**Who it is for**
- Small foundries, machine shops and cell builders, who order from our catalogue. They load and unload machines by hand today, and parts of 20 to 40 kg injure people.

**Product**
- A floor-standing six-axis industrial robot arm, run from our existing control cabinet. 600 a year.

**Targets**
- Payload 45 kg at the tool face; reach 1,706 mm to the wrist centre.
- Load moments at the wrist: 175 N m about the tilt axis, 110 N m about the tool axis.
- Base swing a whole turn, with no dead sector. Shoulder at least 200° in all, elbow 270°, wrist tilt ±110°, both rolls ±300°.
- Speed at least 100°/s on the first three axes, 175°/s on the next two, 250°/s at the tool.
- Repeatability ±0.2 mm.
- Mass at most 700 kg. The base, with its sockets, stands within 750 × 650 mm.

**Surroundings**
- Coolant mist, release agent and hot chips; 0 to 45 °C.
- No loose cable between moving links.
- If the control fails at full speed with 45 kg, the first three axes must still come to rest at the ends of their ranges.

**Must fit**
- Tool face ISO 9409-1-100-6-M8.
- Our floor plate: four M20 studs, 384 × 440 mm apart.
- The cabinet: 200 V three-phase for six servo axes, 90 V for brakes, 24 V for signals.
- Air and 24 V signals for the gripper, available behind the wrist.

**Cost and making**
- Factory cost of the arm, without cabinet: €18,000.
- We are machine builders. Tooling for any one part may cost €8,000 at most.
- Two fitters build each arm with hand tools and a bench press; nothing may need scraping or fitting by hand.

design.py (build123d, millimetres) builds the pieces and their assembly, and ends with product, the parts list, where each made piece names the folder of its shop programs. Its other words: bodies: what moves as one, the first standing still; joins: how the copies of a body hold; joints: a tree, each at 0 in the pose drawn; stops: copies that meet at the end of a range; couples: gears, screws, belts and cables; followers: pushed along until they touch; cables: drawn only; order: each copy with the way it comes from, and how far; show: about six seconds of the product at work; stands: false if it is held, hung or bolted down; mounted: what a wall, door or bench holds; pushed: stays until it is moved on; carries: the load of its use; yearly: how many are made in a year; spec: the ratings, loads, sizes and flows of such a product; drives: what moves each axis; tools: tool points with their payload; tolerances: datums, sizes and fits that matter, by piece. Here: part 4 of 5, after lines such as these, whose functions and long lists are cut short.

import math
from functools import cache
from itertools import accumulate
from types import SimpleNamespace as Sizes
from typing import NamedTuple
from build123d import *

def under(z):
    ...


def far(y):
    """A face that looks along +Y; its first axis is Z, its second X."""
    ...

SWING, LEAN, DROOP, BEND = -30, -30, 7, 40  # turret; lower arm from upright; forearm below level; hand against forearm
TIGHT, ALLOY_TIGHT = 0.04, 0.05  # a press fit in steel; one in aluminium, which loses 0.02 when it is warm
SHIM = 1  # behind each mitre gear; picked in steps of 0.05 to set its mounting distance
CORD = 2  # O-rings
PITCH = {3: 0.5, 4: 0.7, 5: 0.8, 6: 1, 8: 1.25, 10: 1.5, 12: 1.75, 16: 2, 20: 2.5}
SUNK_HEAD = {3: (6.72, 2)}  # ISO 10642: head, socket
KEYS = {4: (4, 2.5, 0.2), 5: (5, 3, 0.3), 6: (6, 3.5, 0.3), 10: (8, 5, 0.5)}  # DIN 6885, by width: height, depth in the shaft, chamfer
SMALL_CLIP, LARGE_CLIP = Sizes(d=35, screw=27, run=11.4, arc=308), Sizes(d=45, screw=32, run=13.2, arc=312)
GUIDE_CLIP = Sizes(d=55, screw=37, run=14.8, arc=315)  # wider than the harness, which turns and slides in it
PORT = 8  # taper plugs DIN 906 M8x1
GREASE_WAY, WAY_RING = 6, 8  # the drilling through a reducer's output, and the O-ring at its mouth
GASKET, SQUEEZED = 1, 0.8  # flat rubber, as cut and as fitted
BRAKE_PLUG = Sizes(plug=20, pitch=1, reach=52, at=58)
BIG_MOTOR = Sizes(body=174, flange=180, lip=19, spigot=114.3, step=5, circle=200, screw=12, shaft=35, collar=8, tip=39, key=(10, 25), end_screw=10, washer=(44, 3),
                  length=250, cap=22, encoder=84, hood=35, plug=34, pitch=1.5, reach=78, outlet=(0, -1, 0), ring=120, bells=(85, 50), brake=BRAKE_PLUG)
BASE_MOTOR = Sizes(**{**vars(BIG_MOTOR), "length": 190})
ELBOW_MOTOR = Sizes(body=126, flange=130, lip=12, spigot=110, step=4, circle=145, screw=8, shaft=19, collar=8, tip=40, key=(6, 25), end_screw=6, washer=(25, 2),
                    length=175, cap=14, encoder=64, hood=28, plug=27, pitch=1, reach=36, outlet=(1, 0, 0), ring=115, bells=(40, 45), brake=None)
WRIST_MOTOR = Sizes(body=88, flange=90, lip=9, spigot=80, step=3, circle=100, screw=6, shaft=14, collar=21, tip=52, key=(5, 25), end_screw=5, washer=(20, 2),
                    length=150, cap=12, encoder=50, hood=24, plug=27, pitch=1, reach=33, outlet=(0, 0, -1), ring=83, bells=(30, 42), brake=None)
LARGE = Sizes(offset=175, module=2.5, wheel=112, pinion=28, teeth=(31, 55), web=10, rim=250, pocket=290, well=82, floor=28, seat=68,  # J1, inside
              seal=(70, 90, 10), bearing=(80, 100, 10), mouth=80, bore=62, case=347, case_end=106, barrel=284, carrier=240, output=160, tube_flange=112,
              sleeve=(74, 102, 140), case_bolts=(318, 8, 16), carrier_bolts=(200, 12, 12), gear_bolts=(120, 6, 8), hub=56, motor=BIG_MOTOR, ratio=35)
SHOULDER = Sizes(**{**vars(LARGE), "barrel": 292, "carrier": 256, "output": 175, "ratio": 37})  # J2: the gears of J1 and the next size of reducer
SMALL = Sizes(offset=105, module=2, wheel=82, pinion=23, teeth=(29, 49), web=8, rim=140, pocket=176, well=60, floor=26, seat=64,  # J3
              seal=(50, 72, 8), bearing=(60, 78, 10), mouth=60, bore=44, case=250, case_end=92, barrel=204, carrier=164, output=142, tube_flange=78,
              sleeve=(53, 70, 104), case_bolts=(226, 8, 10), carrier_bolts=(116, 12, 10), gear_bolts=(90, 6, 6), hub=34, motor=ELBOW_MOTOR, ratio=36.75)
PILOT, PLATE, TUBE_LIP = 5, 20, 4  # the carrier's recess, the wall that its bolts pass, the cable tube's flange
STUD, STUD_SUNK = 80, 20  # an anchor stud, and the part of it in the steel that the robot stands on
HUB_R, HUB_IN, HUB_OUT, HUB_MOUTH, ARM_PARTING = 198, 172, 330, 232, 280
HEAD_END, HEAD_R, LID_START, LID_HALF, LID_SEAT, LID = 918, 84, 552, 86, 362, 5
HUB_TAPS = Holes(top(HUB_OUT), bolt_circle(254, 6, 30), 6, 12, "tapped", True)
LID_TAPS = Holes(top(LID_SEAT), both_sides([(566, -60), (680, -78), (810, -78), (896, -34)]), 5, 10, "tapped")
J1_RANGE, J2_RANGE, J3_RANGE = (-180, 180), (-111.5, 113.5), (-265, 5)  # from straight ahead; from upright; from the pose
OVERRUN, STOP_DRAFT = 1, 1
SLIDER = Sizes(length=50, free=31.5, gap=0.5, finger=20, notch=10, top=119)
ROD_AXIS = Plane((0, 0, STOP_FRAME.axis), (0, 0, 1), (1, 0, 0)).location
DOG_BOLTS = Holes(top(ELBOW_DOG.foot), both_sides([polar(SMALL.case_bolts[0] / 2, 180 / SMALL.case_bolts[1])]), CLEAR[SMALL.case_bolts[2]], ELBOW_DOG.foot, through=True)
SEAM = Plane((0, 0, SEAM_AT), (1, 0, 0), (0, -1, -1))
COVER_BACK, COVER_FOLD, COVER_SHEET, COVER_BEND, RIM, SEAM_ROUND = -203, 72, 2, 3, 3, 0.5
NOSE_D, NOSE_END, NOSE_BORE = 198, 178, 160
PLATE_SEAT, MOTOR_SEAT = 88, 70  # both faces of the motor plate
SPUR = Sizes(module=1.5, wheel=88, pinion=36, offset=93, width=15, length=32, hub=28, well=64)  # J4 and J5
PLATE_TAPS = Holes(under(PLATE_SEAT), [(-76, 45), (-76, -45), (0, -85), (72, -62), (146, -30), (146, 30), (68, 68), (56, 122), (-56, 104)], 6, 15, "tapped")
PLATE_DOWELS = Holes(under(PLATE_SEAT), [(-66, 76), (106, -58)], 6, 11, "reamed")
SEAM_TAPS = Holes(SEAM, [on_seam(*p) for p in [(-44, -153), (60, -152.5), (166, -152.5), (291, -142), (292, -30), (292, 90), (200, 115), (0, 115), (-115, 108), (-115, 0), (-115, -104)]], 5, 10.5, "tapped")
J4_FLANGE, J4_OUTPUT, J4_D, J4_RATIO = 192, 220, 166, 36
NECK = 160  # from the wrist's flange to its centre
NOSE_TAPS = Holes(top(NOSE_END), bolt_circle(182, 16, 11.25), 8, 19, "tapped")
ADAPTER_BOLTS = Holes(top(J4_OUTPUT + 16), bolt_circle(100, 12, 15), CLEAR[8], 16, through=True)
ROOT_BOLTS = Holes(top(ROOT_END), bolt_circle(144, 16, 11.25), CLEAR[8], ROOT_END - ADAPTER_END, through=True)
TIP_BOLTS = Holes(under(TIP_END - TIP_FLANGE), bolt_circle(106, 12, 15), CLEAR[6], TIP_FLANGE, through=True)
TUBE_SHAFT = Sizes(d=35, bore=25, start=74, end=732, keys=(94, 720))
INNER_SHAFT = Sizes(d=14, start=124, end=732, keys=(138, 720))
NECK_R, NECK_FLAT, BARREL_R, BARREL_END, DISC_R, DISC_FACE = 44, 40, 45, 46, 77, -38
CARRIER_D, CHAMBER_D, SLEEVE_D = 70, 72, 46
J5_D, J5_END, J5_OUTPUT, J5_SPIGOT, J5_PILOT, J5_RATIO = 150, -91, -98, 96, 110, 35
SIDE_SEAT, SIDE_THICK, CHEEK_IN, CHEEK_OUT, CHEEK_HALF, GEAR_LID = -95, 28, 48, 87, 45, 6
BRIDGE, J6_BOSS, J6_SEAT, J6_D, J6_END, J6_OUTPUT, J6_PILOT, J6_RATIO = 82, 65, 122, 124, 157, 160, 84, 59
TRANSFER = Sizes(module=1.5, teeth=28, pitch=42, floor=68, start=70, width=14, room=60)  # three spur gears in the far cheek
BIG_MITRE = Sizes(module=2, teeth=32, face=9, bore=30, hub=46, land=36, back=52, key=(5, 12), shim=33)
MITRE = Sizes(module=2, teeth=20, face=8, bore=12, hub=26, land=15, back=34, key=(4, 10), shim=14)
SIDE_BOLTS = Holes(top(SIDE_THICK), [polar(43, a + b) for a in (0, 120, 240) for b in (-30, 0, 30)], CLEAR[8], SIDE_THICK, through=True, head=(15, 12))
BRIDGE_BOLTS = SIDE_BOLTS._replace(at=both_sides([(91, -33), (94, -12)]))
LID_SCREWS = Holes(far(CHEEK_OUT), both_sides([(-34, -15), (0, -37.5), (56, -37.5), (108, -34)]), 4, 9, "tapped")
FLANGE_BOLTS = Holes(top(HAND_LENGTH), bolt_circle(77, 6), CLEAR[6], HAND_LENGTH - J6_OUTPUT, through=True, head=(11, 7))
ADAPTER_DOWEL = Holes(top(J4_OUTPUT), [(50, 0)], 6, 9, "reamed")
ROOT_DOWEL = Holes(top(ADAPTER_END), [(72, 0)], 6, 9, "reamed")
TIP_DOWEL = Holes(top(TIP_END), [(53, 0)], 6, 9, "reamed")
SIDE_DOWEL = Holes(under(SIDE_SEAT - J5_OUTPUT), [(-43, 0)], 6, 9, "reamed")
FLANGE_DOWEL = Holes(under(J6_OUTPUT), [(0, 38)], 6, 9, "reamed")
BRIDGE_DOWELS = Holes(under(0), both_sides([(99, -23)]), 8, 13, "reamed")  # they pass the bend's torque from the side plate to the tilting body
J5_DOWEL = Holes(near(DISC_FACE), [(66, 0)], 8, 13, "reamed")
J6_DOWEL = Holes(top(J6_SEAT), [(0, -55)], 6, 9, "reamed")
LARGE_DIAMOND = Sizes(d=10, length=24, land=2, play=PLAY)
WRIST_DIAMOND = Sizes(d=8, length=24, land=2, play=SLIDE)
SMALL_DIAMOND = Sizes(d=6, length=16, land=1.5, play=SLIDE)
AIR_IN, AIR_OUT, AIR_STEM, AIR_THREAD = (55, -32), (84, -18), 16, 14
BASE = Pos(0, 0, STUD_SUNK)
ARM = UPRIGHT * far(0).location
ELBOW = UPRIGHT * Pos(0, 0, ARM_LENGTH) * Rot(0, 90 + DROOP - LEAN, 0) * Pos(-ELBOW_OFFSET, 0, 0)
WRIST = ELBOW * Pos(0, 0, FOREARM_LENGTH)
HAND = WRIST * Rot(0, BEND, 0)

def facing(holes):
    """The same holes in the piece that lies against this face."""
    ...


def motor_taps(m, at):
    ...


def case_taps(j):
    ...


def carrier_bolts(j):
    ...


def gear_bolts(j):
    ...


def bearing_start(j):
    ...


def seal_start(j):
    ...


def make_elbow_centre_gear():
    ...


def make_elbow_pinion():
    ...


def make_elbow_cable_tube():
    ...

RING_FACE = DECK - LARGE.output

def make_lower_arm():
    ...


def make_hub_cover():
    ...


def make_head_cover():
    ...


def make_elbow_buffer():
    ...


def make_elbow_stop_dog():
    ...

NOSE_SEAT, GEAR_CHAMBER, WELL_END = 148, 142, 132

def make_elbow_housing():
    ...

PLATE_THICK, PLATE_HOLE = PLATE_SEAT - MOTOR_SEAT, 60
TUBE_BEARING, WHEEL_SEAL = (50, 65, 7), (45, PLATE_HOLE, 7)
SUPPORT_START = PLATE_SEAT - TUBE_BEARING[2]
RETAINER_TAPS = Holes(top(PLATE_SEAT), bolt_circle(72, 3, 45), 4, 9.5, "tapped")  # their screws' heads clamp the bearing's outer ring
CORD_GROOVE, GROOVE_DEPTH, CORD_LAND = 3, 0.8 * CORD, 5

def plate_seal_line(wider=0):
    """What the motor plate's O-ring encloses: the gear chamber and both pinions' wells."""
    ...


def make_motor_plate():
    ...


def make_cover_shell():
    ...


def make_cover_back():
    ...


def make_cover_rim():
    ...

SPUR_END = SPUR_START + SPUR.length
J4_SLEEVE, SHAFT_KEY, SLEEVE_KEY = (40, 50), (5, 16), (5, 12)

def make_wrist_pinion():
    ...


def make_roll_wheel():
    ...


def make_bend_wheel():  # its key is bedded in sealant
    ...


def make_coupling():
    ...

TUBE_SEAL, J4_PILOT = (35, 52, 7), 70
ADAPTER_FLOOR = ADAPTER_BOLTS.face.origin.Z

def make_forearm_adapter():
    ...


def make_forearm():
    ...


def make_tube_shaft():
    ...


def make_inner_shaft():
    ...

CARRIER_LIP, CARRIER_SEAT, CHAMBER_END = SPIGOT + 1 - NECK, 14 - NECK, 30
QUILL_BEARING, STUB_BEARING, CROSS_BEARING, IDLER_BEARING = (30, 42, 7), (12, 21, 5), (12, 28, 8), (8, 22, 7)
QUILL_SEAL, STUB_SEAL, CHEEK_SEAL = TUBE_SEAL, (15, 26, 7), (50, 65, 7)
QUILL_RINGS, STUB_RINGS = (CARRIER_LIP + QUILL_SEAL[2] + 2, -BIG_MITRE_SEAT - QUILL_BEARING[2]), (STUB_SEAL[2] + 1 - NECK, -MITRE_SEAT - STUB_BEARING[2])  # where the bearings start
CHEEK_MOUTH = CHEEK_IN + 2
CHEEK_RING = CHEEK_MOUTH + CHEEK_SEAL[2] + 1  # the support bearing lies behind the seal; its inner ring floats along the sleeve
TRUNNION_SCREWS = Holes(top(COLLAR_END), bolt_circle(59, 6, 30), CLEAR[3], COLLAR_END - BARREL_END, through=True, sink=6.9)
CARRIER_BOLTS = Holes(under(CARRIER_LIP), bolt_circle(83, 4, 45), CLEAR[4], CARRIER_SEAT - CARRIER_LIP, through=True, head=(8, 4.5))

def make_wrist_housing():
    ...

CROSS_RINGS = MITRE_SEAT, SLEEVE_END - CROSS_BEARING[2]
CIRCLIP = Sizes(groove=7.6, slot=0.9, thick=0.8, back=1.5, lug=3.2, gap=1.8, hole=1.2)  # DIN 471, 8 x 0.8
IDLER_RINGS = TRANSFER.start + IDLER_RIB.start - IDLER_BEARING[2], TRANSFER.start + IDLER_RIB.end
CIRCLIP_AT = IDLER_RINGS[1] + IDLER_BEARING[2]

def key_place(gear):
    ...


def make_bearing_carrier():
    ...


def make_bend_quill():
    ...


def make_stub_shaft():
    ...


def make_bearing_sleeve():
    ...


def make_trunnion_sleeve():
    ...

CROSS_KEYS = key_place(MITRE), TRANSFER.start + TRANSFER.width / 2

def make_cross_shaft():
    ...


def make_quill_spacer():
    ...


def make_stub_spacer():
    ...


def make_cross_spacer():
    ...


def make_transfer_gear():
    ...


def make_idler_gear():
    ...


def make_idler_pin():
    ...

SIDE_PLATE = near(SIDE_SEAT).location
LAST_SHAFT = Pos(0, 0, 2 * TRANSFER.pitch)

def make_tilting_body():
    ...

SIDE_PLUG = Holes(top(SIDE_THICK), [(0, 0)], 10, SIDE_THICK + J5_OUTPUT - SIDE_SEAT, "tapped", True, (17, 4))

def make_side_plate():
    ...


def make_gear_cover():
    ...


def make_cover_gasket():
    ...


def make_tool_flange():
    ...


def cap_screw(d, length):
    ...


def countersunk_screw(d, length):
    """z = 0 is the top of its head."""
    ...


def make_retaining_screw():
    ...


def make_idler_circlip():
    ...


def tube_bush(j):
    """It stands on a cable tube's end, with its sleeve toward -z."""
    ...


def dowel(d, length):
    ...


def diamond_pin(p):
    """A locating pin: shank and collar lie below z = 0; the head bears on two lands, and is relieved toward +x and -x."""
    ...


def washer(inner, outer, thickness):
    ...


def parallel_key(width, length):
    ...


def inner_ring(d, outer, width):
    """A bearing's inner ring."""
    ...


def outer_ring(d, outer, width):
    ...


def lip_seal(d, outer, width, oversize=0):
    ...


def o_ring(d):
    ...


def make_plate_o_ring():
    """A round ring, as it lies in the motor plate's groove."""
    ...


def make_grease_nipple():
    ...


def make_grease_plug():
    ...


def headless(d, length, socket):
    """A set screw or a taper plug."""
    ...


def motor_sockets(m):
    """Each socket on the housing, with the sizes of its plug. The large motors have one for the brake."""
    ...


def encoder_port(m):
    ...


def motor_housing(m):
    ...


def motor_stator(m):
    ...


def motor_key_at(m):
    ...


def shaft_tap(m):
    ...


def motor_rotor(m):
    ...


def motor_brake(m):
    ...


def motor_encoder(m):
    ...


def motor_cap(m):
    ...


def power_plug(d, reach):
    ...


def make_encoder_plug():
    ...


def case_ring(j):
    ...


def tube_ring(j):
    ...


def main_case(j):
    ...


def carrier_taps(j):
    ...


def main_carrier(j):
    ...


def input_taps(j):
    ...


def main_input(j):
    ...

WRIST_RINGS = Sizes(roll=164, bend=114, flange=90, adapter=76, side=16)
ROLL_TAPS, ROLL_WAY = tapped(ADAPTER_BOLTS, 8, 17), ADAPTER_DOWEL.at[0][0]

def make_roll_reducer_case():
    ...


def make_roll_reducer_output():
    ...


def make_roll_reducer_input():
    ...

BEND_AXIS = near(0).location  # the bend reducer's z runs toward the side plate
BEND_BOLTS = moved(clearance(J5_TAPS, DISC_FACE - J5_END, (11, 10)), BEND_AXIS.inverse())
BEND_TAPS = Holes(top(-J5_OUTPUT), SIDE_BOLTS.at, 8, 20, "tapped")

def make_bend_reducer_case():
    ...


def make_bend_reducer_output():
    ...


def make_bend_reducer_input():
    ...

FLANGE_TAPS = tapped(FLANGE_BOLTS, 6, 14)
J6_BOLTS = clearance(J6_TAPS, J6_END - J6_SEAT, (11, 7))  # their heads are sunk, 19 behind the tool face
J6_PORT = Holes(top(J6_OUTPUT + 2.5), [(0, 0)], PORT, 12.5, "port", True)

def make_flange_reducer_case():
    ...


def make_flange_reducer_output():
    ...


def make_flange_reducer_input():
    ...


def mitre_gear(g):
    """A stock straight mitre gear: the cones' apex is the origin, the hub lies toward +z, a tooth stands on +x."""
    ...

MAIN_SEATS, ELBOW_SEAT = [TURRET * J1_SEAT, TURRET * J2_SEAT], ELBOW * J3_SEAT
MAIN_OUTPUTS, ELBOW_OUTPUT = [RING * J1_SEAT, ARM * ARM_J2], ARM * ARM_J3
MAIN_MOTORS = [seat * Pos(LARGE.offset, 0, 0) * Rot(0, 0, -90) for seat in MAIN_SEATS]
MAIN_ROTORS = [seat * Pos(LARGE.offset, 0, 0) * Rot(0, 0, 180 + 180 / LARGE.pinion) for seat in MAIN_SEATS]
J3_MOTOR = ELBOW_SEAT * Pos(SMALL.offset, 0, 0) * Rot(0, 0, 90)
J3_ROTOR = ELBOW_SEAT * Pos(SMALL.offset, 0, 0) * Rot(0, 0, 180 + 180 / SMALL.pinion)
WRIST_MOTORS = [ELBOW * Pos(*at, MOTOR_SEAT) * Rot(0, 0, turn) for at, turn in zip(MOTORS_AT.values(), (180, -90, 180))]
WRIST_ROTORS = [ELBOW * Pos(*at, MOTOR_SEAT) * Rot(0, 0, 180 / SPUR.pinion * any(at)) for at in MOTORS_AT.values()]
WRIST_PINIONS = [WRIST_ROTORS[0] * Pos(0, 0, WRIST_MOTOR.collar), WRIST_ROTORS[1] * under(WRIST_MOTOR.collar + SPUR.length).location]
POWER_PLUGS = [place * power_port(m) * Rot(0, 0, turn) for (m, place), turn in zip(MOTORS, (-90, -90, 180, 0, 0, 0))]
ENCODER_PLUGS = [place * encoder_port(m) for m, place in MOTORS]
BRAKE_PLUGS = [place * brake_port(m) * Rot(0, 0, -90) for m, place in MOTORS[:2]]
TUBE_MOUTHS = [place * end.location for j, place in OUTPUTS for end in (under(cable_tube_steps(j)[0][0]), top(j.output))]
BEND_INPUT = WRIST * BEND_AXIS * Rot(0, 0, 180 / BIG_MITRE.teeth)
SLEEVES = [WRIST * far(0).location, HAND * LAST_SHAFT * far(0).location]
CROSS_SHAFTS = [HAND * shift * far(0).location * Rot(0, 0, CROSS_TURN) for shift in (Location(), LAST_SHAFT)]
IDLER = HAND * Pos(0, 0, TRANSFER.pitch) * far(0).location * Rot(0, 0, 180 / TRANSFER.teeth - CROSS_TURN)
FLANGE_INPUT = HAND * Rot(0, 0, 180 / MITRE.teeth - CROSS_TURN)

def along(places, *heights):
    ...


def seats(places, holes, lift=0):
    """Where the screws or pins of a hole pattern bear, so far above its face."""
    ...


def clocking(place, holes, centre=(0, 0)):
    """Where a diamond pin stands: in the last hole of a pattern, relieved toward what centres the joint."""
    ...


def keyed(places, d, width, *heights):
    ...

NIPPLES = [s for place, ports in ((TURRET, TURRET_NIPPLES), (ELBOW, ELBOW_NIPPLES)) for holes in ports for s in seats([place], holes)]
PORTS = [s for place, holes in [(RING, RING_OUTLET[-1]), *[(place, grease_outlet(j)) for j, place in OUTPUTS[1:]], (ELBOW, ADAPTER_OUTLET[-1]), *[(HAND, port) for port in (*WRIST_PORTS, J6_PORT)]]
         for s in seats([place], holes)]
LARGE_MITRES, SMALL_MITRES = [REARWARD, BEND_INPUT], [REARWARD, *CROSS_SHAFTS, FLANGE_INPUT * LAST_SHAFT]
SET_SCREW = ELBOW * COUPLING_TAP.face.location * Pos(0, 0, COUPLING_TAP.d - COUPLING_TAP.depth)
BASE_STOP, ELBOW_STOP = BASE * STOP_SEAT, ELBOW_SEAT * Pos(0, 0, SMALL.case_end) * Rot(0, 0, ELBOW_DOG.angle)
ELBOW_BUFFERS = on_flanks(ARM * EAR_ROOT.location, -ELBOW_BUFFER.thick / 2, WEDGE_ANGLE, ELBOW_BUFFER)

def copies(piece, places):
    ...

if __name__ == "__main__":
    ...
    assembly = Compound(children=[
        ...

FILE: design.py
        *copies(cap_screw(12, 35), seats(MAIN_MOTORS, motor_taps(BIG_MOTOR, (0, 0)), BIG_MOTOR.lip)),  # Main motor bolt

        ARM * make_lower_arm(),  # Lower arm-1
        *copies(make_elbow_buffer(), ELBOW_BUFFERS),  # Elbow buffer
        ARM * Pos(0, 0, HUB_OUT) * make_hub_cover(),  # Hub cover-1
        *copies(cap_screw(6, 16), seats([ARM], HUB_TAPS, LID)),  # Hub cover screw
        ARM * Pos(0, 0, LID_SEAT) * make_head_cover(),  # Head cover-1
        *copies(cap_screw(5, 12), seats([ARM], LID_TAPS, LID)),  # Head cover screw

        ELBOW * make_elbow_housing(),  # Elbow housing-1
        ELBOW_SEAT * main_case(SMALL),  # Elbow reducer case-1
        ELBOW_OUTPUT * main_carrier(SMALL),  # Elbow reducer output-1
        ELBOW_SEAT * main_input(SMALL),  # Elbow reducer input-1
        *copies(o_ring(case_ring(SMALL)), along([ELBOW_SEAT], SMALL.seat + GROOVE_DEPTH / 2)),  # Elbow reducer O-ring
        *copies(cap_screw(10, 45), seats([ELBOW_SEAT], case_taps(SMALL), SMALL.case_end - SMALL.seat)[2:]),  # Elbow case bolt
        ELBOW_STOP * make_elbow_stop_dog(),  # Elbow stop dog-1
        *copies(cap_screw(10, 55), seats([ELBOW_STOP], DOG_BOLTS)),  # Elbow stop bolt
        *copies(cap_screw(10, 40), seats([ELBOW_OUTPUT], carrier_bolts(SMALL))),  # Elbow output bolt
        ELBOW_SEAT * make_elbow_centre_gear(),  # Elbow centre gear-1
        *copies(cap_screw(6, 16), seats([ELBOW_SEAT], gear_bolts(SMALL))),  # Elbow gear bolt
        *copies(outer_ring(*SMALL.bearing), along([ELBOW_SEAT], bearing_start(SMALL))),  # Elbow gear bearing outer
        *copies(inner_ring(*SMALL.bearing), along([ELBOW_SEAT], bearing_start(SMALL))),  # Elbow gear bearing inner
        *copies(lip_seal(*SMALL.seal), along([ELBOW_SEAT], seal_start(SMALL))),  # Elbow tube seal
        ELBOW_OUTPUT * make_elbow_cable_tube(),  # Elbow cable tube-1
        *copies(tube_bush(SMALL), TUBE_MOUTHS[4:]),  # Elbow tube bush
        *copies(o_ring(tube_ring(SMALL)), along([ELBOW_OUTPUT], SMALL.output - TUBE_LIP - GROOVE_DEPTH / 2)),  # Elbow tube O-ring
        J3_ROTOR * make_elbow_pinion(),  # Elbow pinion-1
        *copies(parallel_key(*ELBOW_MOTOR.key), keyed([J3_ROTOR], ELBOW_MOTOR.shaft, ELBOW_MOTOR.key[0], motor_key_at(ELBOW_MOTOR))),  # Elbow pinion key
        *copies(washer(6.4, *ELBOW_MOTOR.washer), along([J3_ROTOR], ELBOW_MOTOR.tip + 1)),  # Elbow pinion washer
        *copies(cap_screw(6, 16), along([J3_ROTOR], ELBOW_MOTOR.tip + 1 + ELBOW_MOTOR.washer[1])),  # Elbow pinion screw
        J3_MOTOR * motor_housing(ELBOW_MOTOR),  # Elbow motor housing-1
        J3_MOTOR * motor_stator(ELBOW_MOTOR),  # Elbow motor stator-1
        J3_ROTOR * motor_rotor(ELBOW_MOTOR),  # Elbow motor rotor-1
        J3_MOTOR * motor_brake(ELBOW_MOTOR),  # Elbow motor brake-1
        J3_MOTOR * motor_encoder(ELBOW_MOTOR),  # Elbow motor encoder-1
        J3_MOTOR * motor_cap(ELBOW_MOTOR),  # Elbow motor cap-1
        *copies(o_ring(ELBOW_MOTOR.ring), along([J3_MOTOR], -GROOVE_DEPTH / 2)),  # Elbow motor O-ring
        *copies(cap_screw(8, 25), seats([J3_MOTOR], motor_taps(ELBOW_MOTOR, (0, 0)), ELBOW_MOTOR.lip)),  # Elbow motor bolt
        ELBOW * make_cover_shell(),  # Cover shell-1
        ELBOW * make_cover_back(),  # Cover back-1
        ELBOW * SEAM.location * make_cover_rim(),  # Cover rim-1
        *copies(cap_screw(5, 12), seats([ELBOW], SEAM_TAPS, RIM)),  # Cover screw
        *copies(make_grease_nipple(), NIPPLES),  # Grease nipple
        *copies(headless(PORT, 8, 4), PORTS),  # Port plug

        ELBOW * make_motor_plate(),  # Motor plate-1
        *copies(make_plate_o_ring(), along([ELBOW], PLATE_SEAT - GROOVE_DEPTH / 2)),  # Motor plate O-ring
        *copies(cap_screw(6, 30), seats([ELBOW], PLATE_TAPS, PLATE_THICK)),  # Motor plate screw
        *copies(motor_housing(WRIST_MOTOR), WRIST_MOTORS),  # Wrist motor housing
        *copies(motor_stator(WRIST_MOTOR), WRIST_MOTORS),  # Wrist motor stator
        *copies(motor_rotor(WRIST_MOTOR), WRIST_ROTORS),  # Wrist motor rotor
        *copies(motor_brake(WRIST_MOTOR), WRIST_MOTORS),  # Wrist motor brake
        *copies(motor_encoder(WRIST_MOTOR), WRIST_MOTORS),  # Wrist motor encoder
        *copies(motor_cap(WRIST_MOTOR), WRIST_MOTORS),  # Wrist motor cap
        *copies(o_ring(WRIST_MOTOR.ring), along(WRIST_MOTORS, -GROOVE_DEPTH / 2)),  # Wrist motor O-ring
        *copies(cap_screw(6, 20), seats(WRIST_MOTORS, motor_taps(WRIST_MOTOR, (0, 0)), WRIST_MOTOR.lip)),  # Wrist motor bolt
        *copies(make_wrist_pinion(), WRIST_PINIONS),  # Wrist pinion
        *copies(parallel_key(*WRIST_MOTOR.key), keyed(WRIST_ROTORS, WRIST_MOTOR.shaft, WRIST_MOTOR.key[0], motor_key_at(WRIST_MOTOR))),  # Wrist pinion key
        *copies(washer(5.3, *WRIST_MOTOR.washer), along(WRIST_ROTORS[:2], WRIST_MOTOR.tip + 1)),  # Wrist pinion washer
        *copies(cap_screw(5, 16), along(WRIST_ROTORS[:2], WRIST_MOTOR.tip + 1 + WRIST_MOTOR.washer[1])),  # Wrist pinion screw
        *copies(power_plug(BIG_MOTOR.plug, BIG_MOTOR.reach), POWER_PLUGS[:2]),  # Main power plug
        *copies(power_plug(ELBOW_MOTOR.plug, ELBOW_MOTOR.reach), POWER_PLUGS[2:3]),  # Elbow power plug
        *copies(power_plug(WRIST_MOTOR.plug, WRIST_MOTOR.reach), POWER_PLUGS[3:]),  # Wrist power plug
        *copies(power_plug(BRAKE_PLUG.plug, BRAKE_PLUG.reach), BRAKE_PLUGS),  # Brake plug
        *copies(make_encoder_plug(), ENCODER_PLUGS),  # Encoder plug

        ELBOW * make_roll_reducer_case(),  # Roll reducer case-1
        ELBOW * make_roll_reducer_output(),  # Roll reducer output-1
        ELBOW * make_roll_reducer_input(),  # Roll reducer input-1
        *copies(o_ring(WRIST_RINGS.roll), along([ELBOW], NOSE_END + GROOVE_DEPTH / 2)),  # Roll reducer O-ring
        *copies(cap_screw(8, 30), seats([ELBOW], NOSE_TAPS, J4_FLANGE - NOSE_END)),  # Nose bolt
        ELBOW * make_roll_wheel(),  # Roll wheel-1
        ELBOW * make_bend_wheel(),  # Bend wheel-1
        *copies(outer_ring(*TUBE_BEARING), along([ELBOW], SUPPORT_START) + along(SLEEVES[:1], CHEEK_RING)),  # Support bearing outer
        *copies(inner_ring(*TUBE_BEARING), along([ELBOW], SUPPORT_START) + along(SLEEVES[:1], CHEEK_RING)),  # Support bearing inner
        *copies(make_retaining_screw(), seats([ELBOW], RETAINER_TAPS)),  # Retaining screw
        *copies(lip_seal(*WHEEL_SEAL), along([ELBOW], SUPPORT_START - WHEEL_SEAL[2] - 0.5)),  # Bend wheel seal
        ELBOW * make_tube_shaft(),  # Tube shaft-1
        ELBOW * make_inner_shaft(),  # Inner shaft-1
        ELBOW * make_coupling(),  # Coupling-1
        SET_SCREW * headless(4, 4, 2),  # Coupling screw-1
        *copies(parallel_key(*SHAFT_KEY), [k for s in (TUBE_SHAFT, INNER_SHAFT) for k in keyed([ELBOW], s.d, SHAFT_KEY[0], *s.keys)]),  # Shaft key
        ELBOW * make_forearm_adapter(),  # Forearm adapter-1
        *copies(o_ring(WRIST_RINGS.adapter), along([ELBOW], J4_OUTPUT - GROOVE_DEPTH / 2)),  # Adapter O-ring
        ELBOW * under(ADAPTER_FLOOR - 1).location * lip_seal(*TUBE_SEAL),  # Adapter seal-1
        *copies(cap_screw(8, 30), seats([ELBOW], ADAPTER_BOLTS)),  # Adapter bolt
        ELBOW * make_forearm(),  # Forearm-1
        *copies(cap_screw(8, 30), seats([ELBOW], ROOT_BOLTS)),  # Forearm bolt
        *copies(cap_screw(6, 30), seats([ELBOW], TIP_BOLTS)),  # Wrist bolt
        seats([ELBOW], PLATE_DOWELS, -8)[0] * dowel(6, 16),  # Small dowel-1
        *copies(diamond_pin(SMALL_DIAMOND), [clocking(ELBOW, PLATE_DOWELS, PLATE_DOWELS.at[0]), clocking(ELBOW, facing(ADAPTER_DOWEL)), clocking(HAND * SIDE_PLATE, SIDE_DOWEL),
                                             clocking(HAND, FLANGE_DOWEL), clocking(HAND, J6_DOWEL), clocking(ELBOW, ROOT_DOWEL), clocking(ELBOW, TIP_DOWEL)]),  # Small diamond pin
        *copies(dowel(8, 24), seats([HAND * SIDE_PLATE], BRIDGE_DOWELS, -12)),  # Wrist dowel
        *copies(diamond_pin(WRIST_DIAMOND), [clocking(WRIST, J5_DOWEL)]),  # Wrist diamond pin

        WRIST * make_wrist_housing(),  # Wrist housing-1
        WRIST * make_bearing_carrier(),  # Bearing carrier-1
        *copies(o_ring(CARRIER_D), along([WRIST], CARRIER_SEAT + GROOVE_DEPTH / 2)),  # Carrier O-ring
        *copies(cap_screw(4, 14), seats([WRIST], CARRIER_BOLTS)),  # Carrier screw
        *copies(lip_seal(*QUILL_SEAL), along([WRIST], CARRIER_LIP)),  # Quill seal
        *copies(lip_seal(*STUB_SEAL, 2 * TIGHT), along([WRIST], -NECK)),  # Stub seal
        *copies(lip_seal(*CHEEK_SEAL), along(SLEEVES[:1], CHEEK_MOUTH)),  # Cheek seal
        WRIST * make_bend_quill(),  # Bend quill-1
        *copies(outer_ring(*QUILL_BEARING), along([WRIST], *QUILL_RINGS)),  # Quill bearing outer
        *copies(inner_ring(*QUILL_BEARING), along([WRIST], *QUILL_RINGS)),  # Quill bearing inner
        WRIST * make_quill_spacer(),  # Quill spacer-1
        WRIST * make_stub_shaft(),  # Stub shaft-1
        *copies(outer_ring(*STUB_BEARING), along([WRIST], *STUB_RINGS)),  # Stub bearing outer
        *copies(inner_ring(*STUB_BEARING), along([WRIST], *STUB_RINGS)),  # Stub bearing inner
        WRIST * make_stub_spacer(),  # Stub spacer-1
        *copies(mitre_gear(BIG_MITRE), LARGE_MITRES),  # Large mitre gear
        *copies(mitre_gear(MITRE), SMALL_MITRES),  # Small mitre gear
        *copies(washer(BIG_MITRE.bore + 0.1, BIG_MITRE.shim, SHIM), along(LARGE_MITRES, BIG_MITRE.back)),  # Large mitre shim
        *copies(washer(MITRE.bore + 0.1, MITRE.shim, SHIM), along(SMALL_MITRES, MITRE.back)),  # Small mitre shim
        *copies(parallel_key(*BIG_MITRE.key), keyed(LARGE_MITRES, BIG_MITRE.bore, BIG_MITRE.key[0], key_place(BIG_MITRE))
                + keyed([ELBOW], J4_SLEEVE[1], SLEEVE_KEY[0], SPUR_END - SPUR.width / 2)),  # Wheel key
        *copies(parallel_key(*MITRE.key), keyed(SMALL_MITRES, MITRE.bore, MITRE.key[0], CROSS_KEYS[0])
                + keyed(CROSS_SHAFTS, MITRE.bore, MITRE.key[0], CROSS_KEYS[1])),  # Gear key
        SLEEVES[0] * make_trunnion_sleeve(),  # Trunnion sleeve-1
        *copies(countersunk_screw(3, 10), seats(SLEEVES[:1], TRUNNION_SCREWS, (SUNK_HEAD[3][0] - TRUNNION_SCREWS.sink) / 2)),  # Trunnion screw
        SLEEVES[1] * make_bearing_sleeve(),  # Bearing sleeve-1
        *copies(make_cross_shaft(), CROSS_SHAFTS),  # Cross shaft
        *copies(outer_ring(*CROSS_BEARING), along(SLEEVES, *CROSS_RINGS)),  # Cross bearing outer
        *copies(inner_ring(*CROSS_BEARING), along(SLEEVES, *CROSS_RINGS)),  # Cross bearing inner
        *copies(make_cross_spacer(), CROSS_SHAFTS),  # Cross spacer

        *copies(make_transfer_gear(), along(CROSS_SHAFTS, TRANSFER.start)),  # Transfer gear
        *copies(make_idler_gear(), along([IDLER], TRANSFER.start)),  # Idler gear
        IDLER * make_idler_pin(),  # Idler pin-1
        *copies(make_idler_circlip(), along([IDLER], CIRCLIP_AT + CIRCLIP.slot - CIRCLIP.thick)),  # Idler circlip
        *copies(outer_ring(*IDLER_BEARING), along([IDLER], *IDLER_RINGS)),  # Idler bearing outer
        *copies(inner_ring(*IDLER_BEARING), along([IDLER], *IDLER_RINGS)),  # Idler bearing inner
        WRIST * BEND_AXIS * make_bend_reducer_case(),  # Bend reducer case-1
        HAND * BEND_AXIS * make_bend_reducer_output(),  # Bend reducer output-1
        BEND_INPUT * make_bend_reducer_input(),  # Bend reducer input-1
        *copies(o_ring(WRIST_RINGS.bend), along([WRIST * BEND_AXIS], GROOVE_DEPTH / 2 - DISC_FACE)),  # Bend reducer O-ring
        *copies(cap_screw(6, 55), seats([WRIST * BEND_AXIS], BEND_BOLTS)),  # Bend reducer bolt
        HAND * make_tilting_body(),  # Tilting body-1
        HAND * SIDE_PLATE * make_side_plate(),  # Side plate-1
        *copies(o_ring(WRIST_RINGS.side), along([HAND * BEND_AXIS], -J5_OUTPUT - GROOVE_DEPTH / 2)),  # Side plate O-ring
        *copies(cap_screw(8, 30), seats([HAND * SIDE_PLATE], SIDE_BOLTS) + seats([HAND * SIDE_PLATE], BRIDGE_BOLTS)),  # Side plate bolt
        *copies(make_grease_plug(), seats([HAND * SIDE_PLATE], SIDE_PLUG)),  # Grease plug
        HAND * far(CHEEK_OUT).location * make_cover_gasket(),  # Cover gasket-1
        HAND * far(CHEEK_OUT + SQUEEZED).location * make_gear_cover(),  # Gear cover-1
        *copies(cap_screw(4, 14), seats([HAND], LID_SCREWS, SQUEEZED + GEAR_LID)),  # Gear cover screw
        HAND * make_flange_reducer_case(),  # Flange reducer case-1
        HAND * make_flange_reducer_output(),  # Flange reducer output-1
        FLANGE_INPUT * make_flange_reducer_input(),  # Flange reducer input-1
        *copies(o_ring(WRIST_RINGS.flange), along([HAND], J6_SEAT + GROOVE_DEPTH / 2)),  # Flange reducer O-ring
        *copies(cap_screw(6, 40), seats([HAND], J6_BOLTS)),  # Flange reducer bolt
        HAND * make_tool_flange(),  # Tool flange-1
        *copies(cap_screw(6, 20), seats([HAND], FLANGE_BOLTS)),  # Tool flange bolt
    ])


# ================================================================ parts list
YELLOW, GREY, RED, BLACK = "#f2cf1d paint", "#6f7472 paint", "#c8202c plastic", "#17171a paint"
IRON, DUCTILE, CAST_ALLOY, ALLOY, SHEET_ALLOY = "cast iron", "ductile iron", "aluminium A356", "aluminium 6061-T6", "aluminium 5052-H32"
SHEET, MILD, C45, TOUGH, GEAR_STEEL, SHAFTING = "steel DC01", "mild steel S235", "steel C45", "alloy steel 42CrMo4", "case-hardening steel 16MnCr5", "hardened shaft steel"
MADE = [(IRON, GREY, ["Base"]), (IRON, BLACK, ["Base ring"]), (DUCTILE, YELLOW, ["Turret", "Lower arm"]),
        (CAST_ALLOY, YELLOW, ["Elbow housing", "Forearm", "Wrist housing", "Tilting body", "Side plate"]),
        (SHEET_ALLOY, YELLOW, ["Hub cover", "Head cover", "Gear cover"]), (ALLOY, "aluminium", ["Motor plate", "Bearing carrier"]),
        (SHEET, YELLOW, ["Cover shell", "Cover back", "Cover rim"]), ("structural steel S355", YELLOW, ["Cable bracket"]), ("rubber NBR", "black rubber", ["Cover gasket"]),
        (MILD, GREY, ["Rear panel", "Side panel"]), (MILD, YELLOW, ["Outlet panel"]),
        (C45, YELLOW, ["Forearm adapter"]), (C45, "blackened steel", ["Main cable tube", "Shoulder cable tube", "Elbow cable tube"]), (C45, "steel", ["Bearing sleeve", "Coupling"]),
        (SHAFTING, "ground steel", ["Tube shaft", "Inner shaft"]), (TOUGH, "steel", ["Bend quill", "Stub shaft", "Cross shaft", "Idler pin"]),
        (TOUGH, "blackened steel", ["Tool flange"]),
        (GEAR_STEEL, "steel", ["Main centre gear", "Elbow centre gear", "Roll wheel", "Bend wheel", "Main pinion", "Elbow pinion", "Wrist pinion", "Transfer gear", "Idler gear"]),
        ("structural steel S355", "steel", ["Quill spacer", "Stub spacer", "Cross spacer"]),
        (C45, "blackened steel", ["Stop frame"]), (TOUGH, "blackened steel", ["Stop rod", "Stop slider", "Elbow stop dog"]),
        ("rubber PU", "black rubber", ["Base buffer", "Shoulder buffer", "Elbow buffer"]), (C45, "steel", ["Trunnion sleeve"])]
# The cap screws are class 12.9 and go in with thread locker; their names give the size alone
STANDARD = {"ISO4762 M4x8": ["Socket screw"], "ISO4762 M4x14": ["Gear cover screw", "Carrier screw"], "ISO4762 M5x12": ["Outlet screw", "Head cover screw", "Cover screw"],
            "ISO4762 M5x16": ["Wrist pinion screw"], "ISO4762 M6x12": ["Panel screw", "Bracket screw", "Clip screw"], "ISO4762 M6x16": ["Hub cover screw", "Elbow gear bolt", "Elbow pinion screw", "Clip bolt"],
            "ISO4762 M6x20": ["Wrist motor bolt", "Tool flange bolt"], "ISO4762 M6x30": ["Motor plate screw", "Wrist bolt"], "ISO4762 M6x40": ["Flange reducer bolt"],
            "ISO4762 M6x55": ["Bend reducer bolt"], "ISO4762 M8x20": ["Main gear bolt"], "ISO4762 M8x25": ["Elbow motor bolt"],
            "ISO4762 M8x30": ["Nose bolt", "Adapter bolt", "Forearm bolt", "Side plate bolt"], "ISO4762 M10x20": ["Main pinion screw"], "ISO4762 M10x40": ["Elbow output bolt"],
            "ISO4762 M10x45": ["Elbow case bolt"], "ISO4762 M12x35": ["Main motor bolt"], "ISO4762 M12x40": ["Main output bolt"], "ISO4762 M12x45": ["Ring bolt"],
            "ISO4762 M10x55": ["Elbow stop bolt"], "ISO4762 M16x120": ["Stop frame bolt"], "ISO10642 M3x10": ["Trunnion screw"],
            "ISO4762 M16x65": ["Main case bolt"], "ISO4762 M6x10": ["Earth screw"], "ISO4026 M4x4": ["Coupling screw"], "ISO7040 M6": ["Clip nut"], "ISO4032 M20": ["Anchor nut"]}
O_RINGS = {"Main reducer": case_ring(LARGE), "Elbow reducer": case_ring(SMALL), "Roll reducer": WRIST_RINGS.roll, "Bend reducer": WRIST_RINGS.bend,
           "Flange reducer": WRIST_RINGS.flange, "Main motor": BIG_MOTOR.ring, "Elbow motor": ELBOW_MOTOR.ring, "Wrist motor": WRIST_MOTOR.ring,
           "Main tube": tube_ring(LARGE), "Elbow tube": tube_ring(SMALL), "Adapter": WRIST_RINGS.adapter, "Side plate": WRIST_RINGS.side, "Carrier": CARRIER_D, "Grease way": WAY_RING}
PARALLEL_KEYS = {"Main pinion key": BIG_MOTOR.key, "Elbow pinion key": ELBOW_MOTOR.key, "Wrist pinion key": WRIST_MOTOR.key, "Shaft key": SHAFT_KEY, "Wheel key": SLEEVE_KEY, "Gear key": MITRE.key}
BEARINGS = {"Main gear bearing": "thin section bearing 80 x 100 x 10, radial, 15 kN, C3 play", "Elbow gear bearing": "thin section bearing 60 x 78 x 10, radial, 11.4 kN, C3 play",
            "Support bearing": "thin section bearing 50 x 65 x 7, radial, 6.1 kN, C3 play", "Quill bearing": "thin section bearing 30 x 42 x 7, radial, 2.9 kN, C3 play, sealed 2RS",
            "Stub bearing": "ball bearing 6801, 12 x 21 x 5, C3 play, sealed 2RS", "Cross bearing": "ball bearing 6001, 12 x 28 x 8, C3 play, open",
            "Idler bearing": "ball bearing 608, 8 x 22 x 7, C3 play, open"}
SEALS = {"Main tube seal": LARGE.seal, "Elbow tube seal": SMALL.seal, "Adapter seal": TUBE_SEAL, "Bend wheel seal": WHEEL_SEAL, "Quill seal": QUILL_SEAL, "Stub seal": STUB_SEAL, "Cheek seal": CHEEK_SEAL}
MOTOR_PARTS, REDUCER_PARTS = ("housing", "stator", "rotor", "brake", "encoder", "cap"), ("case", "output", "input")


def point(place, *at):
    return [round(v, 3) for v in (place * Pos(*at)).position]


def way(place, *direction):
    return [round(v, 6) for v in ((place * Pos(*direction)).position - place.position).normalized()]


def thread(place, d, pitch, start, end, male=False):
    return {"male": male, "d": d, "pitch": pitch, "from": point(place, 0, 0, start), "to": point(place, 0, 0, end)}


def threads(*patterns):
    return [thread(seat, holes.d, 1 if holes.kind == "port" else PITCH[holes.d], 0, -holes.depth) for holes in patterns for seat in seats([Location()], holes)]


def bought(name, material, finish, **more):
    return {"bought": name, "material": material, "finish": finish, **more}


def motor_entries(name, m, rating, brake, kg):
    unit = f"AC servo motor 200 V {rating} at stall, 3000 rpm, with 90 V spring brake of {brake} N m, absolute encoder and thermal protector"
    return {f"{name} motor housing": bought(unit, "aluminium", BLACK, grams=220 * kg, threads=[thread(place, p.plug - 4, p.pitch, 3, 11, True) for place, p in motor_sockets(m)]),
            f"{name} motor stator": bought(unit, "copper and iron", "copper", grams=380 * kg),
            f"{name} motor rotor": bought(unit, "steel", "steel", grams=220 * kg, threads=threads(shaft_tap(m))),
            f"{name} motor brake": bought(unit, "steel", "zinc steel", grams=150 * kg),
            f"{name} motor encoder": bought(unit, "FR4", "green plastic", grams=15 * kg),
            f"{name} motor cap": bought(unit, "PBT-GF30", RED, grams=15 * kg, threads=[thread(encoder_port(m), 12, 1, 0, -9)])}


def reducer_entries(name, unit, kg, finish, output_taps, input_taps=(), shares=(490, 480, 30)):
    """shares: the grams of case, output and input in each kilogram."""
    return {f"{name} reducer case": bought(unit, "bearing steel", finish, grams=shares[0] * kg),
            f"{name} reducer output": bought(unit, "bearing steel", finish, grams=shares[1] * kg, threads=threads(*output_taps)),
            f"{name} reducer input": bought(unit, "bearing steel", "steel", grams=shares[2] * kg, threads=threads(*input_taps))}


HOLLOW = "hollow cycloidal reducer with angular-contact main bearings and output seal"
PIECES = {
    **{name: {"folder": name.lower().replace(" ", "_"), "material": material, "finish": finish} for material, finish, names in MADE for name in names},
    **{name: {"bought": size, "finish": "blackened steel"} for size, names in STANDARD.items() for name in names},
    **{f"{name} O-ring": bought(f"ORING {d}x{CORD}", "rubber NBR", "black rubber") for name, d in O_RINGS.items()},
    **{name: bought(f"parallel key DIN6885 A {w} x {KEYS[w][0]} x {length}, steel C45", "steel C45", "steel") for name, (w, length) in PARALLEL_KEYS.items()},
    **{f"{name} {ring}": bought(unit, "bearing steel", "ground steel") for name, unit in BEARINGS.items() for ring in ("outer", "inner")},
    **{name: bought("rotary shaft seal {} x {} x {}, type A, nbr".format(*size), "rubber", "black rubber") for name, size in SEALS.items()},
    **{f"{name} tube bush": bought(f"push-in conduit end bush for a {j.bore} mm bore", "PA6", "black plastic") for name, j in (("Main", LARGE), ("Elbow", SMALL))},
    **{f"{name} mitre shim": bought(f"precision shim ring {g.bore} x {g.shim} x {SHIM}, from a set of 0.5 to 1.5", "steel", "steel") for name, g in (("Large", BIG_MITRE), ("Small", MITRE))},
    **{f"{name} pinion washer": bought("shaft end washer M{}, {} x {}".format(m.end_screw, *m.washer), "steel", "zinc steel")
       for name, m in (("Main", BIG_MOTOR), ("Elbow", ELBOW_MOTOR), ("Wrist", WRIST_MOTOR))},
    **{f"{name} plug": bought(f"circular elbow plug, keyed, 250 V, {pins}", "aluminium", "#3a3c36 paint", threads=[thread(Location(), p.plug - 4, p.pitch, 3, 12)])
       for name, p, pins in (("Main power", BIG_MOTOR, "92 A: two size 8 pins a phase, and earth"), ("Elbow power", ELBOW_MOTOR, "30 A, M23, 6 pins"),
                             ("Wrist power", WRIST_MOTOR, "30 A, M23, 6 pins, short"), ("Brake", BRAKE_PLUG, "13 A, 3 pins"))},
    **{f"{name} clip {part}": bought(f"rubber-lined harness clamp {clip.d} mm with long legs, M6", *look)
       for name, clip in (("Large", LARGE_CLIP), ("Small", SMALL_CLIP), ("Guide", GUIDE_CLIP)) for part, look in (("band", ("zinc steel", "blackened steel")), ("liner", ("rubber", "black rubber")))},
    **motor_entries("Base", BASE_MOTOR, "2.8 kW, 12 N m", 18, 21), **motor_entries("Shoulder", BIG_MOTOR, "3.8 kW, 22 N m", 35, 31),
    **motor_entries("Elbow", ELBOW_MOTOR, "1.8 kW, 9 N m", 12, 11), **motor_entries("Wrist", WRIST_MOTOR, "0.9 kW, 3 N m", 4, 4.5),
    **reducer_entries("Main", f"{HOLLOW}, 35 to 1, 1960 N m rated, 4900 N m on starting and stopping, 8800 N m tilting", 56, "blackened steel", [carrier_taps(LARGE)], [input_taps(LARGE)]),
    **reducer_entries("Shoulder", f"{HOLLOW}, 37 to 1, 2550 N m rated, 6370 N m on starting and stopping, 11000 N m tilting", 66, "blackened steel", [carrier_taps(SHOULDER)], [input_taps(SHOULDER)]),
    **reducer_entries("Elbow", f"{HOLLOW}, 36.75 to 1, 980 N m rated, 2450 N m on starting and stopping, 2450 N m tilting", 19.5, YELLOW, [carrier_taps(SMALL)], [input_taps(SMALL)]),
    **reducer_entries("Roll", "hollow cycloidal reducer with 150 mm crossed roller bearing and output seal, 36 to 1, 265 N m rated, 1300 N m tilting", 9, YELLOW, [ROLL_TAPS], shares=(320, 560, 120)),
    **reducer_entries("Bend", "cycloidal reducer with crossed roller bearing and output seal, 35 to 1, 245 N m rated, 780 N m tilting", 6, "#cfc58a paint", [BEND_TAPS]),
    **reducer_entries("Flange", "flat cycloidal reducer with crossed roller bearing and output seal, 59 to 1, 140 N m rated, 450 N m tilting", 3, "#5d4235 paint", [FLANGE_TAPS, J6_PORT]),
    "Large mitre gear": bought("stock mitre bevel gear, module 2, 32 teeth, carburised and lapped", "hardened steel", "steel"),
    "Small mitre gear": bought("stock mitre bevel gear, module 2, 20 teeth, carburised and lapped", "hardened steel", "steel"),
    "Large dowel": {"bought": "ISO2338 10x24"}, "Small dowel": {"bought": "ISO2338 6x16"},
    **{f"{name} diamond pin": bought(f"diamond locating pin with collar, shank {p.d} p6, head {p.d - p.play:g} with lands of {p.land}, {p.length} long, hardened steel", "hardened steel", "ground steel")
       for name, p in (("Large", LARGE_DIAMOND), ("Wrist", WRIST_DIAMOND), ("Small", SMALL_DIAMOND))},
    "Wrist dowel": bought("hardened dowel pin 8 m6 x 24, steel, ISO 8734", "hardened steel", "ground steel"),
    "Idler circlip": bought("shaft circlip DIN 471 8 x 0.8, groove 7.6 x 0.9", "spring steel", "blackened steel", flexible=True),
    "Retaining screw": bought("flanged button head screw M4 x 8, ISO 7380-2, 10.9", "steel", "blackened steel", threads=[thread(Location(), 4, PITCH[4], -8, 0, True)]),
    "Earth washer": bought("serrated lock washer M6, DIN 6798 A", "spring steel", "zinc steel"),
    "Anchor stud": {"bought": f"ROD M20x{STUD}"}, "Anchor washer": {"bought": "ISO7089 M20"},
    "Eye bolt": bought("eye bolt DIN580 M12, 340 kg, steel C15E", "forged steel C15E", "blackened steel", grams=163, threads=[thread(Location(), 12, PITCH[12], -20.5, 0, True)]),
    "Grease nipple": bought("grease nipple M6, DIN 71412 A, straight", "zinc steel", "zinc steel", grams=3, threads=[thread(Location(), 6, PITCH[6], -5.5, 0, True)]),
    "Grease plug": bought("screw plug M10 with captive sealing ring, hexagon socket 5", "steel", YELLOW, threads=[thread(Location(), 10, PITCH[10], -8, 0, True)]),
    "Air fitting": bought("push-in bulkhead union M14x1, 8 mm tube, 10 bar", "brass", "nickel", threads=[thread(Location(), AIR_THREAD, 1, 3 - AIR_STEM, 0, True)]),
    "Air fitting nut": bought("thin panel nut M14x1, hexagon 17, 2.5 thick, brass", "brass", "nickel", threads=[thread(Location(), AIR_THREAD, 1, 0, 2.5)]),
    "Port plug": bought("taper screw plug DIN906 M8x1, steel, hexagon socket 4", "steel", YELLOW, threads=[thread(Location(), PORT, 1, -8, 0, True)]),
    "Earth terminal": bought("bare crimp ring terminal M6, 4-6 mm2", "copper, tinned", "tin"),
    "Motor plate O-ring": bought(f"O-ring {round(plate_seal_line().outer_wire().length / math.pi) - CORD} x {CORD}, nitrile", "rubber NBR", "black rubber"),
    "Power socket": bought("rectangular heavy-duty panel socket, size 16B, keyed modules with crimp contacts, 500 V, 4 x 70 A, 3 x 40 A, 8 x 16 A and earth", "aluminium", "#9a9788 paint", grams=340),
    "Base socket": bought("rectangular heavy-duty panel socket, size 10B, keyed insert with crimp contacts, 250 V, 40 x 10 A and earth", "aluminium", "#9a9788 paint", grams=230),
    "Tool socket": bought("circular socket on a surface box, keyed, 24 pins, 24 V 2 A", "aluminium", BLACK, grams=190),
    "User socket": bought("circular panel socket, keyed, 12 pins, 24 V 2 A", "aluminium", BLACK, grams=35),
    "Encoder plug": bought("M12 plug, keyed, 8 pins, shielded, 30 V 2 A", "brass", "nickel", grams=20, threads=[thread(Location(), 12, 1, -7, 0, True)]),
    "Battery box": bought("panel battery box with four D cells, 6 V, and a 0.5 A fuse", "ABS", "black plastic", grams=700),
}


# ================================================================ bodies, joints and drives
def n(name, count=1, group=1):
    """The names of a run of copies: the first so many, or a later group of as many."""
    return [f"{name}-{k + 1}" for k in range((group - 1) * count, group * count)]


def one(*names, k=1):
    return [f"{name}-{k}" for name in names]


def motor_fixed(name, size, k, own=1):
    return [*[f"{name} motor {part}-{own}" for part in MOTOR_PARTS if part != "rotor"], *one(f"{size} motor O-ring", f"{size} power plug", k=k), *n(f"{size} motor bolt", 4, k)]


def pinion_set(size, k):
    return one(f"{size} pinion", f"{size} pinion key", f"{size} pinion washer", f"{size} pinion screw", k=k)


def case_bolts(size, k):
    """At the elbow, two of the eight are the stop dog's longer bolts."""
    return n(f"{size} case bolt", 6 if size == "Elbow" else 8, k)


def case_set(name, size, k):
    return [f"{name} reducer case-1", *one(f"{size} reducer O-ring", f"{size} gear bearing outer", f"{size} tube seal", k=k), *case_bolts(size, k)]


def output_set(name, size, k):
    return [*one(f"{name} reducer output", f"{name} cable tube"), f"{size} tube O-ring-{k}", *n(f"{size} tube bush", 2, k), *n(f"{size} output bolt", 12, k)]


def centre_set(name, size, k):
    return [f"{size} centre gear-{k}", f"{name} reducer input-1", f"{size} gear bearing inner-{k}", *n(f"{size} gear bolt", 6, k)]


def clip_set(size, k):
    return one(f"{size} clip band", f"{size} clip liner", k=k)


def cross_set(k):
    return one("Cross shaft", "Cross spacer", "Transfer gear", k=k) + one("Small mitre gear", "Small mitre shim", "Gear key", k=k + 1) + [f"Gear key-{k + 4}"] + n("Cross bearing inner", 2, k)


BODIES = {
    "base": one("Base", "Base ring") + output_set("Main", "Main", 1),
    "turret": [*one("Turret", "Cable bracket", "Large clip band", "Large clip liner", "Clip bolt", "Clip nut"), *n("Bracket screw", 2), *case_set("Main", "Main", 1), *case_set("Shoulder", "Main", 2),
               *motor_fixed("Base", "Main", 1), *motor_fixed("Shoulder", "Main", 2), *n("Encoder plug", 2), *n("Brake plug", 2), *n("Grease nipple", 2), *n("Shoulder buffer", 2)],
    "lower arm": [*one("Lower arm", "Hub cover", "Head cover"), *n("Hub cover screw", 6), *n("Head cover screw", 8), *output_set("Shoulder", "Main", 2), *output_set("Elbow", "Elbow", 1),
                  *[c for k in (2, 3) for c in one("Large diamond pin", "Grease way O-ring", "Port plug", k=k)], *clip_set("Small", 1), *clip_set("Guide", 1), *n("Clip screw", 2),
                  *one("Earth terminal", "Earth washer", "Earth screw", k=3), *n("Elbow buffer", 2)],
    "elbow": [*one("Elbow housing", "Motor plate", "Cover shell", "Cover back", "Cover rim", "Outlet panel", "Tool socket", "User socket", "Roll reducer case", "Roll reducer O-ring", "Support bearing outer"),
              *case_set("Elbow", "Elbow", 1), *motor_fixed("Elbow", "Elbow", 1), *[c for k in (1, 2, 3) for c in motor_fixed("Wrist", "Wrist", k, k)], *n("Encoder plug", 6)[2:], *n("Grease nipple", 2, 2),
              *n("Cover screw", 11), *n("Outlet screw", 6), *n("Socket screw", 8, 4), *n("Motor plate screw", 9), *one("Small dowel", "Small diamond pin"), *n("Nose bolt", 16), *n("Retaining screw", 3),
              *one("Air fitting", "Air fitting nut", k=2), *clip_set("Small", 2), "Clip screw-3", *one("Motor plate O-ring", "Bend wheel seal", "Elbow stop dog"), *n("Elbow stop bolt", 2)],
    "forearm": [*one("Forearm", "Forearm adapter", "Adapter seal", "Roll reducer output", "Wrist housing", "Bearing carrier", "Trunnion sleeve", "Bend reducer case", "Bend reducer O-ring"), *n("Trunnion screw", 6),
                *n("Adapter bolt", 12), *n("Forearm bolt", 16), *n("Wrist bolt", 12), *n("Bend reducer bolt", 8), "Small diamond pin-2", "Small diamond pin-6", "Small diamond pin-7", *n("Quill bearing outer", 2),
                *n("Cross bearing outer", 2), "Support bearing inner-2", *one("Adapter O-ring", "Carrier O-ring", "Quill seal"), *n("Carrier screw", 4), "Wrist diamond pin-1", *one("Grease way O-ring", "Port plug", k=4)],
    "hand": [*one("Tilting body", "Side plate", "Gear cover", "Grease plug", "Bend reducer output", "Flange reducer case", "Flange reducer O-ring", "Idler pin", "Idler circlip", "Cheek seal"),
             "Bearing sleeve-1", "Support bearing outer-2", *n("Cross bearing outer", 2, 2), *n("Idler bearing inner", 2), *n("Side plate bolt", 13), *n("Gear cover screw", 8),
             *n("Flange reducer bolt", 8), "Small diamond pin-3", "Small diamond pin-5", *n("Wrist dowel", 2), *n("Port plug", 2, 3), *one("Cover gasket", "Side plate O-ring")],
    "flange": [*one("Tool flange", "Flange reducer output"), *n("Tool flange bolt", 6), "Small diamond pin-4", "Port plug-7"],
    "J1 centre gear": centre_set("Main", "Main", 1), "J1 rotor": ["Base motor rotor-1", *pinion_set("Main", 1)],
    "J2 centre gear": centre_set("Shoulder", "Main", 2), "J2 rotor": ["Shoulder motor rotor-1", *pinion_set("Main", 2)],
    "J3 centre gear": centre_set("Elbow", "Elbow", 1), "J3 rotor": ["Elbow motor rotor-1", *pinion_set("Elbow", 1)],
    "J4 input": [*one("Roll reducer input", "Roll wheel"), "Wheel key-3"], "J4 rotor": ["Wrist motor rotor-1", *pinion_set("Wrist", 1)],
    "J5 input": ["Bend reducer input-1", *one("Large mitre gear", "Large mitre shim", "Wheel key", k=2)],
    "tube shaft": [*one("Tube shaft", "Bend quill", "Quill spacer", "Bend wheel", "Large mitre gear", "Large mitre shim", "Wheel key", "Support bearing inner", "Stub seal"), *n("Shaft key", 2),
                   *n("Quill bearing inner", 2), *n("Stub bearing outer", 2)],
    "J5 rotor": ["Wrist motor rotor-2", *pinion_set("Wrist", 2)],
    "J6 input": ["Flange reducer input-1", *one("Small mitre gear", "Small mitre shim", "Gear key", k=4)],
    "last shaft": cross_set(2), "idler": ["Idler gear-1", *n("Idler bearing outer", 2)], "cross shaft": cross_set(1),
    "inner shaft": [*one("Inner shaft", "Stub shaft", "Stub spacer", "Coupling", "Coupling screw", "Small mitre gear", "Small mitre shim", "Gear key"), *one("Wrist motor rotor", "Wrist pinion key", k=3),
                    *n("Shaft key", 2, 2), *n("Stub bearing inner", 2)],
    "stop slider": one("Stop slider"),
}


def hinge(name, on, place, moves=None, limits=None):
    return {"name": name, "type": "hinge", "on": on, "moves": moves or name, "at": point(place, 0, 0, 0), "axis": way(place, 0, 0, 1), **({"range": limits} if limits else {})}


JOINTS = [
    hinge("J1", "base", BASE * Pos(0, 0, RING_FACE), "turret", [end - SWING for end in J1_RANGE]),
    hinge("J2", "turret", MAIN_SEATS[1] * Pos(0, 0, LARGE.case_end), "lower arm", [end - LEAN for end in J2_RANGE]),
    hinge("J3", "lower arm", ELBOW_SEAT * Pos(0, 0, SMALL.case_end), "elbow", list(J3_RANGE)),
    hinge("J4", "elbow", ELBOW * Pos(0, 0, NOSE_END), "forearm", [-360, 360]),
    hinge("J5", "forearm", SLEEVES[0], "hand", [-125 - BEND, 125 - BEND]),
    hinge("J6", "hand", HAND * Pos(0, 0, J6_END), "flange", [-360, 360]),
    hinge("J1 centre gear", "turret", MAIN_SEATS[0]), hinge("J1 rotor", "turret", MAIN_ROTORS[0]),
    hinge("J2 centre gear", "turret", MAIN_SEATS[1]), hinge("J2 rotor", "turret", MAIN_ROTORS[1]),
    hinge("J3 centre gear", "elbow", ELBOW_SEAT), hinge("J3 rotor", "elbow", J3_ROTOR),
    hinge("J4 input", "elbow", ELBOW * Pos(0, 0, NOSE_SEAT)), hinge("J4 rotor", "elbow", WRIST_ROTORS[0]),
    hinge("J5 input", "forearm", BEND_INPUT), hinge("tube shaft", "forearm", WRIST), hinge("J5 rotor", "elbow", WRIST_ROTORS[1]),
    hinge("J6 input", "hand", FLANGE_INPUT * LAST_SHAFT), hinge("last shaft", "hand", CROSS_SHAFTS[1]), hinge("idler", "hand", IDLER),
    hinge("cross shaft", "hand", CROSS_SHAFTS[0]), hinge("inner shaft", "elbow", WRIST_ROTORS[2]),
    {**hinge("stop slider", "base", BASE_STOP * ROD_AXIS, limits=[-SLIDER.free, SLIDER.free]), "type": "slide"},
]


def stops(name, past, striker, *met):
    """What the striker meets so far past the lower and the upper end of a joint's range."""
    low, high = next(joint["range"] for joint in JOINTS if joint["name"] == name)
    return [{"joint": name, "at": at, "between": [striker, copy]} for at, copy in zip((low - past, high + past), met)]


STOPS = [*stops("J1", OVERRUN, "Turret-1", "Stop slider-1", "Stop slider-1"), *stops("stop slider", 0, "Stop slider-1", *n("Base buffer", 2)),
         *stops("J2", OVERRUN, "Lower arm-1", *n("Shoulder buffer", 2)), *stops("J3", OVERRUN, "Elbow stop dog-1", *n("Elbow buffer", 2)[::-1])]


def gears(follows, drive, ratio, follower, driver):
    return {"follows": follows, "drive": drive, "ratio": ratio, "between": [follower, driver]}


def reduced(follows, drive, ratio, name):
    return {**gears(follows, drive, ratio, f"{name} reducer input-1", f"{name} reducer output-1"), "unit": True}


# The J5 motor also turns with J4, and the J6 motor with J4 and J5, as their shafts pass through those axes; each follows its own joint alone here
COUPLES = [
    reduced("J1 centre gear", "J1", LARGE.ratio, "Main"), gears("J1 rotor", "J1 centre gear", -LARGE.wheel / LARGE.pinion, "Main pinion-1", "Main centre gear-1"),
    reduced("J2 centre gear", "J2", -SHOULDER.ratio, "Shoulder"), gears("J2 rotor", "J2 centre gear", -LARGE.wheel / LARGE.pinion, "Main pinion-2", "Main centre gear-2"),
    reduced("J3 centre gear", "J3", SMALL.ratio, "Elbow"), gears("J3 rotor", "J3 centre gear", -SMALL.wheel / SMALL.pinion, "Elbow pinion-1", "Elbow centre gear-1"),
    reduced("J4 input", "J4", -J4_RATIO, "Roll"), gears("J4 rotor", "J4 input", -SPUR.wheel / SPUR.pinion, "Wrist pinion-1", "Roll wheel-1"),
    reduced("J5 input", "J5", J5_RATIO, "Bend"), gears("tube shaft", "J5 input", 1, "Large mitre gear-1", "Large mitre gear-2"),
    gears("J5 rotor", "tube shaft", -SPUR.wheel / SPUR.pinion, "Wrist pinion-2", "Bend wheel-1"),
    reduced("J6 input", "J6", -J6_RATIO, "Flange"), gears("last shaft", "J6 input", -1, "Small mitre gear-3", "Small mitre gear-4"),
    gears("idler", "last shaft", -1, "Idler gear-1", "Transfer gear-2"), gears("cross shaft", "idler", -1, "Transfer gear-1", "Idler gear-1"),
    gears("inner shaft", "cross shaft", 1, "Small mitre gear-1", "Small mitre gear-2"),
]


def drive(joint, motor, k, rated, peak, speed, **more):
    return {"joint": joint, "by": one(f"{motor} motor stator", f"{motor} motor rotor", k=k), "rated": rated, "peak": peak, "speed": speed, "brake": True, **more}
